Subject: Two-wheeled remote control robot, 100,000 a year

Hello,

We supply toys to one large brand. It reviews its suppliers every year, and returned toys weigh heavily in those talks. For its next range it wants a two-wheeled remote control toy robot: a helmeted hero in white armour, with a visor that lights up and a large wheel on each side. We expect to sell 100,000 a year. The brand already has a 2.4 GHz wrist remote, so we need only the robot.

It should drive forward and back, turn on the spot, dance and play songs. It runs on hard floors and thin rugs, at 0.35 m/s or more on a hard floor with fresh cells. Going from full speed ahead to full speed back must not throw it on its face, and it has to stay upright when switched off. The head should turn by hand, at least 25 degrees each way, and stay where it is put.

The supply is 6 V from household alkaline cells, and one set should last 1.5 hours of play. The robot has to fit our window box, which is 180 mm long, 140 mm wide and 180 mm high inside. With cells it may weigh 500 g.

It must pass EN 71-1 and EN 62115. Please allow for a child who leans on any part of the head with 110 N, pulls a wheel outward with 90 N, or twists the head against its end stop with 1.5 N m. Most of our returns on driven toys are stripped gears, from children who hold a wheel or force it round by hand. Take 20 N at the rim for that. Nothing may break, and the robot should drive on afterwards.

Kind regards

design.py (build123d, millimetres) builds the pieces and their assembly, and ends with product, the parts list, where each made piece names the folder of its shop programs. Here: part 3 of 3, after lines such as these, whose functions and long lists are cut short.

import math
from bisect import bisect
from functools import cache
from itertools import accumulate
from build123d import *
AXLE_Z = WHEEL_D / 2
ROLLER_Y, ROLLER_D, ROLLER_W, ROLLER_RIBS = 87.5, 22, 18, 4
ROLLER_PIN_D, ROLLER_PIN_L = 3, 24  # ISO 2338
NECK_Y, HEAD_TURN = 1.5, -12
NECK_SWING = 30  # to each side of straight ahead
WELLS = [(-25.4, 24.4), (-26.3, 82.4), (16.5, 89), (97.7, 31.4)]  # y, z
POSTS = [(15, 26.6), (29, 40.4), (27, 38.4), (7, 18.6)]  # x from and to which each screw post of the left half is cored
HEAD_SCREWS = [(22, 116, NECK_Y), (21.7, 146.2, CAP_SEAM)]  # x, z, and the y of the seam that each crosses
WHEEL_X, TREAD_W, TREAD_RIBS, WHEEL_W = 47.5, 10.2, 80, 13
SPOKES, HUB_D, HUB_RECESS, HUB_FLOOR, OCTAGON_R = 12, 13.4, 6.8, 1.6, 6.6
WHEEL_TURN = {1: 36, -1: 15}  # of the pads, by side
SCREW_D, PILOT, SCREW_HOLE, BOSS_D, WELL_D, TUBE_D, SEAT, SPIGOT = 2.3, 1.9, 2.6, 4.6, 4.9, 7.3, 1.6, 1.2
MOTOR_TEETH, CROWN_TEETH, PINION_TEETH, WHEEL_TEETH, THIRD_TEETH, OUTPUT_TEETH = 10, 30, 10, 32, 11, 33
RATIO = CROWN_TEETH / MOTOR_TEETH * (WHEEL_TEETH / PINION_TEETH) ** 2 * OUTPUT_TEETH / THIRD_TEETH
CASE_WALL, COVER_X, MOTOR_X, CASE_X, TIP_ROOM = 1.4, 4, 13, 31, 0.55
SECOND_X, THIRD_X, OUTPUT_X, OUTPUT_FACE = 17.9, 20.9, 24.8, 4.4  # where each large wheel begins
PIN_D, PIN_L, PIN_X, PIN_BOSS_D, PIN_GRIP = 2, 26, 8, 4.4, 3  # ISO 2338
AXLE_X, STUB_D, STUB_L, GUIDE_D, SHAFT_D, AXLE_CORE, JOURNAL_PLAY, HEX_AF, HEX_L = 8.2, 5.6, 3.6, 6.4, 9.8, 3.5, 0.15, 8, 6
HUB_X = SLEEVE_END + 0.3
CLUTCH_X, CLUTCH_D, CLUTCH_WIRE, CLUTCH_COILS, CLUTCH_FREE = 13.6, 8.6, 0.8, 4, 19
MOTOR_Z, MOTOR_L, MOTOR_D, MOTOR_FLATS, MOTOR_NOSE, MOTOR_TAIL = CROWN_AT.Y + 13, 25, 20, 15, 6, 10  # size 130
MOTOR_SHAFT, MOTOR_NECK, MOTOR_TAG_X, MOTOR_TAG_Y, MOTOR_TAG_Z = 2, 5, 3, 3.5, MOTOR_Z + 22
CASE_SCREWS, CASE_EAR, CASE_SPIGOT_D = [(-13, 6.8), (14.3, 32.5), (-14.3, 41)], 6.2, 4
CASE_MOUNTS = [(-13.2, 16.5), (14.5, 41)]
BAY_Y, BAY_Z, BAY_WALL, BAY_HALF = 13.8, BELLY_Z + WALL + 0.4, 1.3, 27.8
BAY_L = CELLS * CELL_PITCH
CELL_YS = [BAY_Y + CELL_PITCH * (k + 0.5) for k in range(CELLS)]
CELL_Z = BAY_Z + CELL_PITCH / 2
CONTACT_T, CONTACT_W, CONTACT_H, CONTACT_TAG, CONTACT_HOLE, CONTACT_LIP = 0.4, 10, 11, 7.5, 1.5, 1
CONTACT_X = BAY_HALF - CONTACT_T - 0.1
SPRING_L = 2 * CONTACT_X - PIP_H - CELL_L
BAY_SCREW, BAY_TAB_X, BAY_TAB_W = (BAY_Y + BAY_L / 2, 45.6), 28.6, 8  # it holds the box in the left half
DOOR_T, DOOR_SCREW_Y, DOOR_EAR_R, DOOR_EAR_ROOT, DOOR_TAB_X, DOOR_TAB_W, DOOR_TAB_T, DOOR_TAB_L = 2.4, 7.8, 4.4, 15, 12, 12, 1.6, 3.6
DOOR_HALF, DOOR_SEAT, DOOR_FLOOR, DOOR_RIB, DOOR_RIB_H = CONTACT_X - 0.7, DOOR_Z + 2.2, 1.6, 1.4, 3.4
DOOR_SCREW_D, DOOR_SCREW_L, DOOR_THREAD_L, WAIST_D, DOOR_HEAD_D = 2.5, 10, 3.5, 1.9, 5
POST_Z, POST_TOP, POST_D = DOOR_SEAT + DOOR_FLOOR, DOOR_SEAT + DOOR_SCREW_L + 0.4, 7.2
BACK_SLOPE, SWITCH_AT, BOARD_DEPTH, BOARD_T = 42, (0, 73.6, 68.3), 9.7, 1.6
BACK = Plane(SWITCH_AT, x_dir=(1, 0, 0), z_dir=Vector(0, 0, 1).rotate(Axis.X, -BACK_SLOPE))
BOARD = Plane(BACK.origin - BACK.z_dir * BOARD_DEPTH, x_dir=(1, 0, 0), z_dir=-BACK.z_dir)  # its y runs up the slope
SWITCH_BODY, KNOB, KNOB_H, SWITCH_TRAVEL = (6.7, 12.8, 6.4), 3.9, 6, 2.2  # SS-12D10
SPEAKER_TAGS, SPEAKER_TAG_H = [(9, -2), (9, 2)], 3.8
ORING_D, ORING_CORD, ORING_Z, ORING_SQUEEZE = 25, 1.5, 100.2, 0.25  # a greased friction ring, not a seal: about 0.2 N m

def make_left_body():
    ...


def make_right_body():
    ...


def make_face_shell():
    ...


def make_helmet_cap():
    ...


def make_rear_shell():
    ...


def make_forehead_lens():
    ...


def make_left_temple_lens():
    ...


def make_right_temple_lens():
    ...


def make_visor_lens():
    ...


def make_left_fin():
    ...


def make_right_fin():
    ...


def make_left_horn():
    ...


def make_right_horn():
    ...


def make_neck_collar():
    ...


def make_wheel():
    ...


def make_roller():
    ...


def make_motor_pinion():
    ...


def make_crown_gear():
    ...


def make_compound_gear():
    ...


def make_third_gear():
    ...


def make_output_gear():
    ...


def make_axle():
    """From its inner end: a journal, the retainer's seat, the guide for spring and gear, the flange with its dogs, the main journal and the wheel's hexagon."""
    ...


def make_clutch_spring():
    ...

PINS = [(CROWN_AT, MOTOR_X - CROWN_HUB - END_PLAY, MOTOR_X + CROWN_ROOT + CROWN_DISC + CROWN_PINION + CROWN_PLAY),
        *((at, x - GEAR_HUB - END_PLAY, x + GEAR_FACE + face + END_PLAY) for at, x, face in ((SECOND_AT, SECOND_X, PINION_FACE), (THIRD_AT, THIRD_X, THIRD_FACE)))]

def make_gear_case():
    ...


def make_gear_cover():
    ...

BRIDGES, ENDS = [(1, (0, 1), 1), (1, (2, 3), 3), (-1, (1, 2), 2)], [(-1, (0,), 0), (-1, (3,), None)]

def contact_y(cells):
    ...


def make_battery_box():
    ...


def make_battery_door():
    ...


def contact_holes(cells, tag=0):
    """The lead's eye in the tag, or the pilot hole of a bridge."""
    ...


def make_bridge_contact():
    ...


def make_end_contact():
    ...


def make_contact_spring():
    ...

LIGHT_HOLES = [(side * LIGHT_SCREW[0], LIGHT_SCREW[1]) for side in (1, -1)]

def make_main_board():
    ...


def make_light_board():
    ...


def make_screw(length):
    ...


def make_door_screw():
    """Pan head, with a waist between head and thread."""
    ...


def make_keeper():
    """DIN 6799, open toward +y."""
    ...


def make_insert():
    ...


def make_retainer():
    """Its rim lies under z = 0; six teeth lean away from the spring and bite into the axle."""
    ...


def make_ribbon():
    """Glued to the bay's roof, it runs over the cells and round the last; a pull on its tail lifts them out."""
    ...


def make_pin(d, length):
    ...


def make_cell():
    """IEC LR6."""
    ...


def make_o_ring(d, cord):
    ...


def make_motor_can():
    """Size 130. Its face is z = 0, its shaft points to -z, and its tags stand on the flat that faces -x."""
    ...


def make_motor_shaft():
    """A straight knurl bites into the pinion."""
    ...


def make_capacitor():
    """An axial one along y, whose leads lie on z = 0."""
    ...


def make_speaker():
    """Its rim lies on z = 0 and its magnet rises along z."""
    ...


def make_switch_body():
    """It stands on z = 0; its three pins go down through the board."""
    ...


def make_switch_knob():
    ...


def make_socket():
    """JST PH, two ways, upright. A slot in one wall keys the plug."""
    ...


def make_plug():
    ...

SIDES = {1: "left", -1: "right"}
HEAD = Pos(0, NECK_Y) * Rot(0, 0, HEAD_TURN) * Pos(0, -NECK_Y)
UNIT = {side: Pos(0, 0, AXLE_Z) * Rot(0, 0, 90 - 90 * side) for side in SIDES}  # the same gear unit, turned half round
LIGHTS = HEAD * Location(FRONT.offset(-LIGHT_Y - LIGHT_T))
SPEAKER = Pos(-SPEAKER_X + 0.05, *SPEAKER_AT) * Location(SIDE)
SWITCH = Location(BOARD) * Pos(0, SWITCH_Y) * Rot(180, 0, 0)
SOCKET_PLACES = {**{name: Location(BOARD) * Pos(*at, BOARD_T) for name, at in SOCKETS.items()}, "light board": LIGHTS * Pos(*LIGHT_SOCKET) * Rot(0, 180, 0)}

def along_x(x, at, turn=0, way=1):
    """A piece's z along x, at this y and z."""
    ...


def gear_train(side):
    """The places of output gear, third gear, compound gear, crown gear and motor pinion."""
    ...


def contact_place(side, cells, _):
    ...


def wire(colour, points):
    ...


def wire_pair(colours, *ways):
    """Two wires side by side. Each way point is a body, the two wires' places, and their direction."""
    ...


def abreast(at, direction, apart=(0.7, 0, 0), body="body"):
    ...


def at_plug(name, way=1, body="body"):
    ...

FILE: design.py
def harness():
    tags = [Vector(side * (CONTACT_X - 0.1), contact_y(cells), CELL_Z + contact_holes(1, CONTACT_TAG)[0][1]) for side, cells, _ in ENDS]
    _, pins, out = at_plug("battery")
    bends = [[((6, 36, 50), (-1, -0.3, -0.2)), ((-14, 25, 47), (-1, -0.3, -0.2))], [((13, 47, 50), (-0.6, 0.7, -0.5)), ((-12, 62, 45.5), (-1, 0.3, 0))]]
    cables = [wire(colour, [("body", *point) for point in [(pin, out), *way, (tag, (-1, 0, 0))]]) for colour, pin, way, tag in zip(("black", "red"), pins, bends, tags)]
    # The leads of the right motor and the speaker each lie in a loop: they are plugged in while the right half stands open.
    ways = {1: [abreast((5, 34, 58), (-0.3, -1, 0)), abreast((2.2, 18, 63), (0, -1, 0.6), (0, 0.5, 0.6))],
            -1: [abreast((-7, 37, 65), (0, -0.4, 1)), abreast((-4, 31, 84), (0.2, -1, 0)), abreast((-2, 25, 76), (0, -0.2, -1)), abreast((-2.2, 15, 69), (0, -1, 0.2), (0, -0.3, -0.7))]}
    for side, name in SIDES.items():
        ends = [(side * MOTOR_TAG_X, y, AXLE_Z + MOTOR_TAG_Z - 0.2) for y in (-MOTOR_TAG_Y * side, MOTOR_TAG_Y * side)]
        cables += wire_pair(("blue", "yellow"), at_plug(f"{name} motor"), *ways[side], ("body", ends, Vector(0, 0, 1)))
    ends = [(SPEAKER * Pos(*at, SPEAKER_TAG_H)).position for at in SPEAKER_TAGS]
    cables += wire_pair(("white", "white"), at_plug("speaker"), abreast((-16, 36, 58), (0, -1, 0)), abreast((-14, 25, 70), (0, 0, 1)), abreast((-15, 32, 85), (-0.3, 1, 0)),
                        abreast((-22, 39, 77), (-0.6, 0, -1), (0, 0.5, 0.5)), ("body", ends, Vector(-1, 0, 0)))
    cables += wire_pair(("red", "black"), at_plug("lights"), abreast((0, 34, 52), (0, -1, -0.5)), abreast((0, 14, 54), (0, -1, 0.6), (0, 0.4, 0.6)),
                        abreast((0, NECK_Y - 1.5, 76), (0, 0, 1), (0, 0.7, 0)), abreast((0, NECK_Y, 98), (0, 0.1, 1), (0, 0.7, 0)),
                        abreast((0, NECK_Y + 2, 119), (0, 0, 1), body="head"), at_plug("light board", -1, "head"))
    return cables


def drive_steps(n, side):
    """Gear unit n: the motor is built aside, then all goes greased into the open case. The clutch is closed after the third gear, which its retainer overhangs."""
    opening, screws = [-side, 0, 0], [f"Case screw-{3 * n - k}" for k in (2, 1, 0)]
    motor = [{"put": [f"Motor can-{n}", f"Motor shaft-{n}"]}, put(f"Motor pinion-{n}", (0, 0, -1), 12), put(f"Motor capacitor-{n}", opening, 8)]
    train = [f"{part}-{n}" for part in ("Axle", "Output gear", "Third gear", "Clutch spring", "Clutch retainer", "Compound gear", "Crown gear")]
    parts = [[f"Gear pin-{3 * n - k}" for k in (2, 1, 0)], *train, f"@motor {n}", f"Gear cover-{n}", screws]
    return {"group": f"drive {n}", "steps": [{"group": f"motor {n}", "steps": motor}, {"put": [f"Gear case-{n}"]}, *(put(part, opening, 50) for part in parts)]}


def copies(name, count):
    return [f"{name}-{k}" for k in range(1, count + 1)]


def put(names, way, travel):
    return {"put": [names] if isinstance(names, str) else names, "from": list(way), "travel": travel}


if __name__ == "__main__":
    left_body, right_body, face_shell, helmet_cap, rear_shell = make_left_body(), make_right_body(), make_face_shell(), make_helmet_cap(), make_rear_shell()
    forehead_lens, left_temple_lens, right_temple_lens, visor_lens = make_forehead_lens(), make_left_temple_lens(), make_right_temple_lens(), make_visor_lens()
    left_fin, right_fin, left_horn, right_horn, neck_collar = make_left_fin(), make_right_fin(), make_left_horn(), make_right_horn(), make_neck_collar()
    wheel, roller, gear_case, gear_cover = make_wheel(), make_roller(), make_gear_case(), make_gear_cover()
    output_gear, third_gear, compound_gear, crown_gear, motor_pinion = make_output_gear(), make_third_gear(), make_compound_gear(), make_crown_gear(), make_motor_pinion()
    axle, clutch_spring, retainer, capacitor, ribbon = make_axle(), make_clutch_spring(), make_retainer(), make_capacitor(), make_ribbon()
    battery_box, battery_door, bridge_contact, end_contact, contact_spring = make_battery_box(), make_battery_door(), make_bridge_contact(), make_end_contact(), make_contact_spring()
    main_board, light_board = make_main_board(), make_light_board()
    motor_can, motor_shaft, speaker, switch_body, switch_knob = make_motor_can(), make_motor_shaft(), make_speaker(), make_switch_body(), make_switch_knob()
    socket, plug, cell, screw, door_screw, keeper, insert = make_socket(), make_plug(), make_cell(), make_screw(8), make_door_screw(), make_keeper(), make_insert()
    pin, roller_pin, o_ring = make_pin(PIN_D, PIN_L), make_pin(ROLLER_PIN_D, ROLLER_PIN_L), make_o_ring(ORING_D, ORING_CORD)
    trains = [gear_train(side) for side in SIDES]
    springs = [along_x(side * CONTACT_X, (CELL_YS[minus], CELL_Z), way=-side) for side, _, minus in BRIDGES + ENDS if minus is not None]
    cells = [along_x(way * (SPRING_L - CONTACT_X), (y, CELL_Z), way=way) for y, way in zip(CELL_YS, (1, -1, 1, -1))]
    head_screws = [HEAD * Pos(side * x, seam + SPIGOT + SEAT, z) * Rot(-90, 0, 0) for x, z, seam in HEAD_SCREWS for side in SIDES]
    assembly = Compound(children=[
        Location() * left_body,  # Left body-1
        *[UNIT[side] * along_x(WHEEL_X, (0, 0), WHEEL_TURN[side]) * wheel for side in SIDES],  # Wheel
        *[UNIT[side] * along_x(HUB_X + HEX_L + HUB_FLOOR, (0, 0)) * screw for side in SIDES],  # Wheel screw
        along_x(0, (ROLLER_Y, ROLLER_D / 2)) * roller,  # Roller-1
        along_x(-ROLLER_PIN_L / 2, (ROLLER_Y, ROLLER_D / 2)) * roller_pin,  # Roller pin-1
        *[UNIT[side] * gear_case for side in SIDES],  # Gear case
        *[UNIT[side] * gear_cover for side in SIDES],  # Gear cover
        *[UNIT[side] * along_x(PIN_X, at) * pin for side in SIDES for at, *_ in PINS],  # Gear pin
        *[train["output"] * output_gear for train in trains],  # Output gear
        *[train["output"] * axle for train in trains],  # Axle
        *[train["output"] * Pos(0, 0, CLUTCH_X - OUTPUT_X) * clutch_spring for train in trains],  # Clutch spring
        *[train["output"] * Pos(0, 0, CLUTCH_X - OUTPUT_X) * retainer for train in trains],  # Clutch retainer
        *[train["third"] * third_gear for train in trains],  # Third gear
        *[train["second"] * compound_gear for train in trains],  # Compound gear
        *[train["crown"] * crown_gear for train in trains],  # Crown gear
        *[train["pinion"] * motor_pinion for train in trains],  # Motor pinion
        *[UNIT[side] * Pos(MOTOR_X, 0, MOTOR_Z) * motor_can for side in SIDES],  # Motor can
        *[UNIT[side] * Pos(MOTOR_X, 0, MOTOR_Z) * motor_shaft for side in SIDES],  # Motor shaft
        *[UNIT[side] * Pos(MOTOR_TAG_X + 1.1, 0, MOTOR_TAG_Z + 0.2) * capacitor for side in SIDES],  # Motor capacitor
        *[UNIT[side] * along_x(MOTOR_X - SPIGOT - SEAT, at, way=-1) * screw for side in SIDES for at in CASE_SCREWS],  # Case screw
        *[UNIT[side] * along_x(CASE_X - SEAT, at, way=-1) * screw for side in SIDES for at in CASE_MOUNTS],  # Mount screw
        Location() * battery_box,  # Battery box-1
        Location() * battery_door,  # Battery door-1
        Pos(0, DOOR_SCREW_Y, DOOR_SEAT) * Rot(180, 0, 0) * door_screw,  # Door screw-1
        Pos(0, DOOR_SCREW_Y, POST_Z) * keeper,  # Screw keeper-1
        Pos(0, DOOR_SCREW_Y, POST_TOP) * insert,  # Door insert-1
        along_x(BAY_TAB_X - SEAT - 0.01, BAY_SCREW, way=-1) * screw,  # Bay screw-1
        Location() * ribbon,  # Pull ribbon-1
        *[contact_place(*bridge) * bridge_contact for bridge in BRIDGES],  # Bridge contact
        *[contact_place(*end) * end_contact for end in ENDS],  # End contact
        *[place * contact_spring for place in springs],  # Contact spring
        *[place * cell for place in cells],  # Cell
        Location(BOARD) * main_board,  # Main board-1
        SWITCH * switch_body,  # Switch-1
        SWITCH * Pos(0, -SWITCH_TRAVEL / 2) * switch_knob,  # Switch knob-1
        *[place * socket for place in SOCKET_PLACES.values()],  # Socket
        *[place * plug for place in SOCKET_PLACES.values()],  # Plug
        SPEAKER * speaker,  # Speaker-1
        HEAD * Pos(0, NECK_Y) * neck_collar,  # Neck collar-1
        Pos(0, NECK_Y, ORING_Z) * o_ring,  # Neck ring-1
        HEAD * face_shell,  # Face shell-1
        HEAD * helmet_cap,  # Helmet cap-1
        HEAD * rear_shell,  # Rear shell-1
        *[place * screw for place in head_screws],  # Head screw
        Location() * right_body,  # Right body-1
        *[along_x(start - SPIGOT - SEAT, at, way=-1) * screw for at, (start, _) in zip(WELLS, POSTS)],  # Body screw
        HEAD * visor_lens,  # Visor lens-1
        HEAD * forehead_lens,  # Forehead lens-1
        HEAD * left_temple_lens,  # Left temple lens-1
        HEAD * right_temple_lens,  # Right temple lens-1
        LIGHTS * light_board,  # Light board-1
        *[LIGHTS * Pos(*at) * Rot(180, 0, 0) * screw for at in LIGHT_HOLES],  # Light screw
        HEAD * left_fin,  # Left fin-1
        HEAD * right_fin,  # Right fin-1
        HEAD * left_horn,  # Left horn-1
        HEAD * right_horn,  # Right horn-1
    ])

    def made(names, material, finish):
        return {name: {"folder": name.lower().replace(" ", "_"), "material": material, "finish": finish} for name in names}

    def hinge(name, body, place):
        return {"name": name, "type": "hinge", "on": "body", "moves": body, "at": list(place.position), "axis": list(Plane(place).z_dir)}

    WHITE, BLUE = "#f1f0f7 plastic", "#1f5ac0 clear"
    MOTOR, SLIDE_SWITCH = "DC motor 130, 6 V, 11500 rpm free, 0.8 A stalled, knurled shaft", "slide switch SS-12D10, 2 A"
    left, right, up, down = (1, 0, 0), (-1, 0, 0), (0, 0, 1), (0, 0, -1)
    ear_way, nape_way = (Vector(way).rotate(Axis.Z, HEAD_TURN) for way in (left, (0, 1, 0)))
    units = [(n, side, name, trains[n - 1]) for n, (side, name) in enumerate(SIDES.items(), 1)]
    lenses = ["Forehead lens", "Left temple lens", "Right temple lens"]
    plates = copies("Bridge contact", 3) + copies("End contact", 2)
    product = {
        "name": "BG1526 two-wheeled toy robot",
        "yearly": 100000,
        "pieces": {
            **made(["Left body", "Right body", "Face shell", "Helmet cap", "Rear shell", "Left fin", "Right fin", "Left horn", "Right horn",
                       "Neck collar", "Battery box", "Battery door"], "ABS", WHITE),
            **made(["Wheel", "Gear case", "Gear cover"], "ABS", "#232326 plastic"),
            **made(["Visor lens", *lenses], "PC", BLUE),
            **made(["Roller", "Axle", "Output gear", "Third gear", "Compound gear", "Crown gear", "Motor pinion"], "acetal (POM)", WHITE),
            **made(["Bridge contact", "End contact"], "steel DC01", "nickel"),
            **made(["Contact spring"], "spring steel", "nickel"),
            **made(["Clutch spring"], "spring steel", "steel"),
            **made(["Main board"], "FR4", "green plastic"),
            **made(["Light board"], "FR4", "#2a62c4 plastic"),
            **{name: {"bought": "TAPPING 2.3x8"} for name in ("Body screw", "Wheel screw", "Case screw", "Mount screw", "Bay screw", "Head screw", "Light screw")},
            "Door screw": {"bought": "captive pan head screw M2.5 x 10, waisted", "material": "steel", "finish": "zinc steel", "grams": 0.5,
                           "threads": [{"male": True, "d": DOOR_SCREW_D, "pitch": 0.45, "from": [0, 0, DOOR_THREAD_L - DOOR_SCREW_L], "to": [0, 0, -DOOR_SCREW_L]}]},
            "Screw keeper": {"bought": "DIN6799 1.9"},
            "Door insert": {"bought": "INSERT M2.5x4"},
            "Pull ribbon": {"bought": "polyester ribbon 8 mm", "material": "fabric", "finish": "black fabric", "grams": 0.1, "flexible": True},
            "Clutch retainer": {"bought": "push-on retaining washer for a 6 mm shaft", "material": "spring steel", "finish": "blackened steel", "grams": 0.2, "flexible": True},
            "Motor capacitor": {"bought": "ceramic capacitor 100 nF 50 V, axial", "material": "ceramic", "finish": "#d9a441 plastic", "grams": 0.1},
            "Gear pin": {"bought": "ISO2338 2x26"},
            "Roller pin": {"bought": "ISO2338 3x24"},
            "Cell": {"bought": "CELL AA", "grams": 23},
            "Neck ring": {"bought": "ORING 25x1.5"},
            "Motor can": {"bought": MOTOR, "material": "steel", "finish": "zinc steel", "grams": 16},
            "Motor shaft": {"bought": MOTOR, "material": "steel", "finish": "steel", "grams": 0.9},
            "Switch": {"bought": SLIDE_SWITCH, "material": "steel", "finish": "nickel", "grams": 0.8},
            "Switch knob": {"bought": SLIDE_SWITCH, "material": "acetal (POM)", "finish": "black plastic", "grams": 0.1},
            "Socket": {"bought": "socket JST B2B-PH-K, 2 A", "material": "PA6", "finish": "white plastic", "grams": 0.15},
            "Plug": {"bought": "plug JST PHR-2, 2 A", "material": "PA6", "finish": "white plastic", "grams": 0.15},
            "Speaker": {"bought": "speaker 27 mm, 8 ohm, 0.5 W", "material": "steel", "finish": "zinc steel", "grams": 5},
        },
        "bodies": {
            "body": ["Left body-1", "Right body-1"],
            "head": [f"{name}-1" for name in ("Neck collar", "Neck ring", "Face shell", "Helmet cap", "Rear shell", "Visor lens", *lenses, "Light board", "Left fin",
                                              "Right fin", "Left horn", "Right horn")] + copies("Head screw", 4) + copies("Light screw", 2) + ["Socket-6", "Plug-6"],
            "roller": ["Roller-1"],
            "knob": ["Switch knob-1"],
            **{f"{name} {body}": members for n, _, name, _ in units for body, members in (
                ("wheel", [f"{part}-{n}" for part in ("Wheel", "Wheel screw", "Axle", "Output gear", "Clutch spring", "Clutch retainer")]), ("third gear", [f"Third gear-{n}"]),
                ("second gear", [f"Compound gear-{n}"]), ("crown gear", [f"Crown gear-{n}"]), ("rotor", [f"Motor shaft-{n}", f"Motor pinion-{n}"]))},
        },
        "joins": [
            *([f"Motor pinion-{n}", f"Motor shaft-{n}", "press"] for n in (1, 2)),
            *([f"Motor capacitor-{n}", f"Motor can-{n}", "solder"] for n in (1, 2)),
            *([f"Clutch retainer-{n}", f"Axle-{n}", "clamp"] for n in (1, 2)),
            *([pin, f"Gear case-{k // 3 + 1}", "press"] for k, pin in enumerate(copies("Gear pin", 6))),
            ["Roller pin-1", "Left body-1", "press"],
            *([plate, "Battery box-1", "press"] for plate in plates),  # barbs that grip the slots' edges; the body's floor shuts the plates in
            *([coil, plate, "solder"] for coil, plate in zip(copies("Contact spring", 4), plates)),
            *([part, "Main board-1", "solder"] for part in ["Switch-1", *copies("Socket", 5)]),
            ["Socket-6", "Light board-1", "solder"],
            *([f"Plug-{k}", f"Socket-{k}", "press"] for k in range(1, 7)),  # the plugs' friction lock
            ["Door insert-1", "Battery box-1", "press"],
            ["Pull ribbon-1", "Battery box-1", "glue"],
            ["Speaker-1", "Right body-1", "glue"],
            *([f"{lens}-1", "Helmet cap-1", "glue"] for lens in lenses),
            *([f"{side} {part}-1", "Helmet cap-1", "glue"] for side in ("Left", "Right") for part in ("fin", "horn")),
            *([f"{side} fin-1", other, "glue"] for side in ("Left", "Right") for other in (f"{side} horn-1", "Face shell-1")),
        ],
        "joints": [
            *(hinge(f"{name} wheel", f"{name} wheel", along_x(side * WHEEL_X, (0, AXLE_Z))) for _, side, name, _ in units),
            *(hinge(f"{name} {body}", f"{name} {body}", train[gear]) for _, _, name, train in units
              for body, gear in (("third gear", "third"), ("second gear", "second"), ("crown gear", "crown"), ("rotor", "pinion"))),
            hinge("roller", "roller", along_x(0, (ROLLER_Y, ROLLER_D / 2))),
            {**hinge("neck", "head", Pos(0, NECK_Y, ORING_Z)), "range": [-NECK_SWING - HEAD_TURN, NECK_SWING - HEAD_TURN], "holds_by": ["Neck ring-1", "Left body-1"]},
            {"name": "switch", "type": "slide", "on": "body", "moves": "knob", "at": list(SWITCH_AT), "axis": list(BACK.y_dir), "range": [0, SWITCH_TRAVEL],
             "holds_by": ["Switch knob-1", "Switch-1"]},
        ],
        "stops": [
            {"joint": "neck", "at": -NECK_SWING - HEAD_TURN, "between": ["Neck collar-1", "Left body-1"]},
            {"joint": "neck", "at": NECK_SWING - HEAD_TURN, "between": ["Neck collar-1", "Right body-1"]},
            *({"joint": "switch", "at": at, "between": ["Switch knob-1", "Switch-1"]} for at in (0, SWITCH_TRAVEL)),
        ],
        "couples": [couple for n, side, name, _ in units for couple in (
            {"follows": f"{name} third gear", "drive": f"{name} wheel", "ratio": -side * OUTPUT_TEETH / THIRD_TEETH, "between": [f"Third gear-{n}", f"Output gear-{n}"]},
            {"follows": f"{name} second gear", "drive": f"{name} third gear", "ratio": -WHEEL_TEETH / PINION_TEETH, "between": [f"Compound gear-{n}", f"Third gear-{n}"]},
            {"follows": f"{name} crown gear", "drive": f"{name} second gear", "ratio": -WHEEL_TEETH / PINION_TEETH, "between": [f"Crown gear-{n}", f"Compound gear-{n}"]},
            {"follows": f"{name} rotor", "drive": f"{name} crown gear", "ratio": -CROWN_TEETH / MOTOR_TEETH, "between": [f"Motor pinion-{n}", f"Crown gear-{n}"]})],
        # Each motor gives 0.7 mN m at 9,000 rpm and 0.22 A, and 2.2 mN m at the driver's limit of 0.55 A; the four stages pass 60% of it.
        "drives": [{"joint": f"{name} wheel", "by": [f"Motor can-{n}", f"Motor shaft-{n}"], "rated": round(0.0007 * RATIO * 0.6, 3),
                    "peak": round(0.0022 * RATIO * 0.6, 3), "speed": round(9000 * 6 / RATIO)} for n, _, name, _ in units],
        "rolls": {"along": [0, -1, 0], "wheels": [["left wheel", "Wheel-1"], ["right wheel", "Wheel-2"], ["roller", "Roller-1"]]},
        # 6 V: four AA cells in series, 1.5 A at most, by the battery lead to J1, then through fuse F1 (holds 0.75 A), polarity guard Q3 and the slide switch, which cuts everything.
        # 3.3 V: low-drop regulator U1, 0.15 A, behind diode D2 and reservoir C2, for the radio controller U2 and the sound chip U3.
        # Motors: dual bridge U4, with dead time and a limit of 0.55 A each; then a fuse each (F2, F3, hold 0.25 A) and the leads from J2 (left) and J4 (right).
        # J4 is crossed, as the right gear unit is turned half round. Each motor has 100 nF across its tags and 10 nF at its socket.
        # The controller ramps each motor through 0.4 s from full speed to full reverse (0.2 g; the robot tips at 0.33 g).
        # Lights: transistor Q1, 47 mA, by the lead from J3 through the neck. Speaker: transistor Q2, 0.2 A from 6 V, by the lead from J5.
        # Each pair of leads is crimped into its plug and soldered at the other end; the pair to the lights has a plug at both.
        "cables": harness(),
        "order": [
            *(drive_steps(n, side) for n, side, *_ in units),
            {"group": "bay", "steps": [
                *({"group": plate, "steps": [{"put": [plate]}, put(coil, (-side, 0, 0), 8)]} for plate, coil, (side, *_) in zip(plates, copies("Contact spring", 4), BRIDGES + ENDS)),
                {"put": ["Battery box-1"]}, put([f"@{plate}" for plate in plates[:4]] + plates[4:], down, 25), put("Door insert-1", up, 10), put("Pull ribbon-1", down, 25)]},
            {"group": "door", "steps": [{"put": ["Battery door-1"]}, put("Door screw-1", down, 15), put("Screw keeper-1", (0, -1, 0), 8)]},
            {"group": "board", "steps": [{"put": ["Main board-1"]}, put(["Switch-1", "Switch knob-1"], BACK.z_dir, 8), put(copies("Socket", 5), BOARD.z_dir, 8)]},
            {"group": "lights", "steps": [{"put": ["Light board-1"]}, put("Socket-6", nape_way, 8), put("Plug-6", nape_way, 10)]},
            {"group": "neck", "steps": [{"put": ["Neck collar-1"]}, put("Neck ring-1", down, 10)]},
            {"group": "cap", "steps": [{"put": ["Helmet cap-1"]}, {"put": ["Forehead lens-1"], "path": [[0, 0, -2.5], list(nape_way * 12), [0, 0, -25]]},
                                       *({"put": [f"{name} temple lens-1"], "path": [list(ear_way * -1.65 * side), list(ear_way * -2 * side + nape_way * 5 - (0, 0, 25))]} for side, name in ((1, "Left"), (-1, "Right")))]},
            *({"group": f"{name} fin", "steps": [{"put": [f"{name} fin-1"]}, put(f"{name} horn-1", ear_way * -side, 15)]} for side, name in ((1, "Left"), (-1, "Right"))),
            {"group": "head", "steps": [
                {"put": ["Face shell-1"]}, put("Visor lens-1", nape_way, 50), put("@lights", nape_way, 40), put(copies("Light screw", 2), nape_way, 40),
                put("@neck", nape_way, 40), {"put": ["@cap"], "path": [list(nape_way * -5), [0, 0, 30]]}, put("@Left fin", ear_way, 20), put("@Right fin", -ear_way, 20),
                put("Rear shell-1", nape_way, 40), put(copies("Head screw", 4), nape_way, 45)]},
            {"group": "right half", "steps": [{"put": ["Right body-1"]}, put("Speaker-1", left, 45), put("@drive 2", left, 60), put(["Mount screw-3", "Mount screw-4"], left, 45)]},
            {"put": ["Left body-1"]}, put("Roller pin-1", right, 20), put("Roller-1", right, 25), put("@drive 1", right, 60), put(["Mount screw-1", "Mount screw-2"], right, 45),
            put("@bay", right, 45), put("Bay screw-1", right, 70), put("@head", right, 45),
            # The left half's own three leads are plugged in before the board slides home; the right half's two then go into sockets that stand clear of the seam.
            {"group": "plugged board", "steps": [{"put": ["@board"]}, put(copies("Plug", 3), BOARD.z_dir, 8)]}, put("@plugged board", right, 45),
            {"put": ["Plug-4", "Plug-5"], "path": [list(BOARD.z_dir * 8), list(Vector(right) * 30)]},
            put("@right half", right, 80), put(copies("Body screw", 4), right, 90),
            *(step for n, side, *_ in units for step in (put(f"Wheel-{n}", (side, 0, 0), 20), put(f"Wheel screw-{n}", (side, 0, 0), 20))),
            put(copies("Cell", 4), down, 25),
            # The screw hangs drawn back on its waist while the door is hooked in, and is then driven home.
            {"put": ["@door"], "turn": {"at": [0, BAY_Y + BAY_L + 0.7, BAY_Z], "axis": [1, 0, 0], "angle": 9}, "path": [[0, -3.7, -0.7], [0, 0, -15]]},
        ],
        "show": [
            {"move": {"switch": SWITCH_TRAVEL}, "seconds": 0.4}, {"light": True, "seconds": 0.4},
            {"move": {"roll": 180}, "seconds": 1.4},
            {"move": {"neck": NECK_SWING - HEAD_TURN}, "seconds": 0.7},
            {"move": {"roll": 70}, "seconds": 0.7}, {"move": {"roll": 150}, "seconds": 0.6},
            {"move": {"neck": -HEAD_TURN}, "seconds": 0.5},
            {"move": {"roll": 0}, "seconds": 1.3},
        ],
        "spec": {"size": [121, 158, 161], "grams": 380, "volts": 6, "run_hours": 1.5,
                 # A child leans on cap or horn with the 110 N of EN 71-1, twists the head against its stop, and pulls at a wheel with 90 N.
                 "loads": [{"on": "Helmet cap-1", "newtons": 110, "way": list(down)}, {"joint": "neck", "newton_metres": 1.5},
                           {"on": "Left horn-1", "newtons": 110, "way": list(down)}, {"on": "Wheel-1", "newtons": 90, "way": list(left)}]},
    }
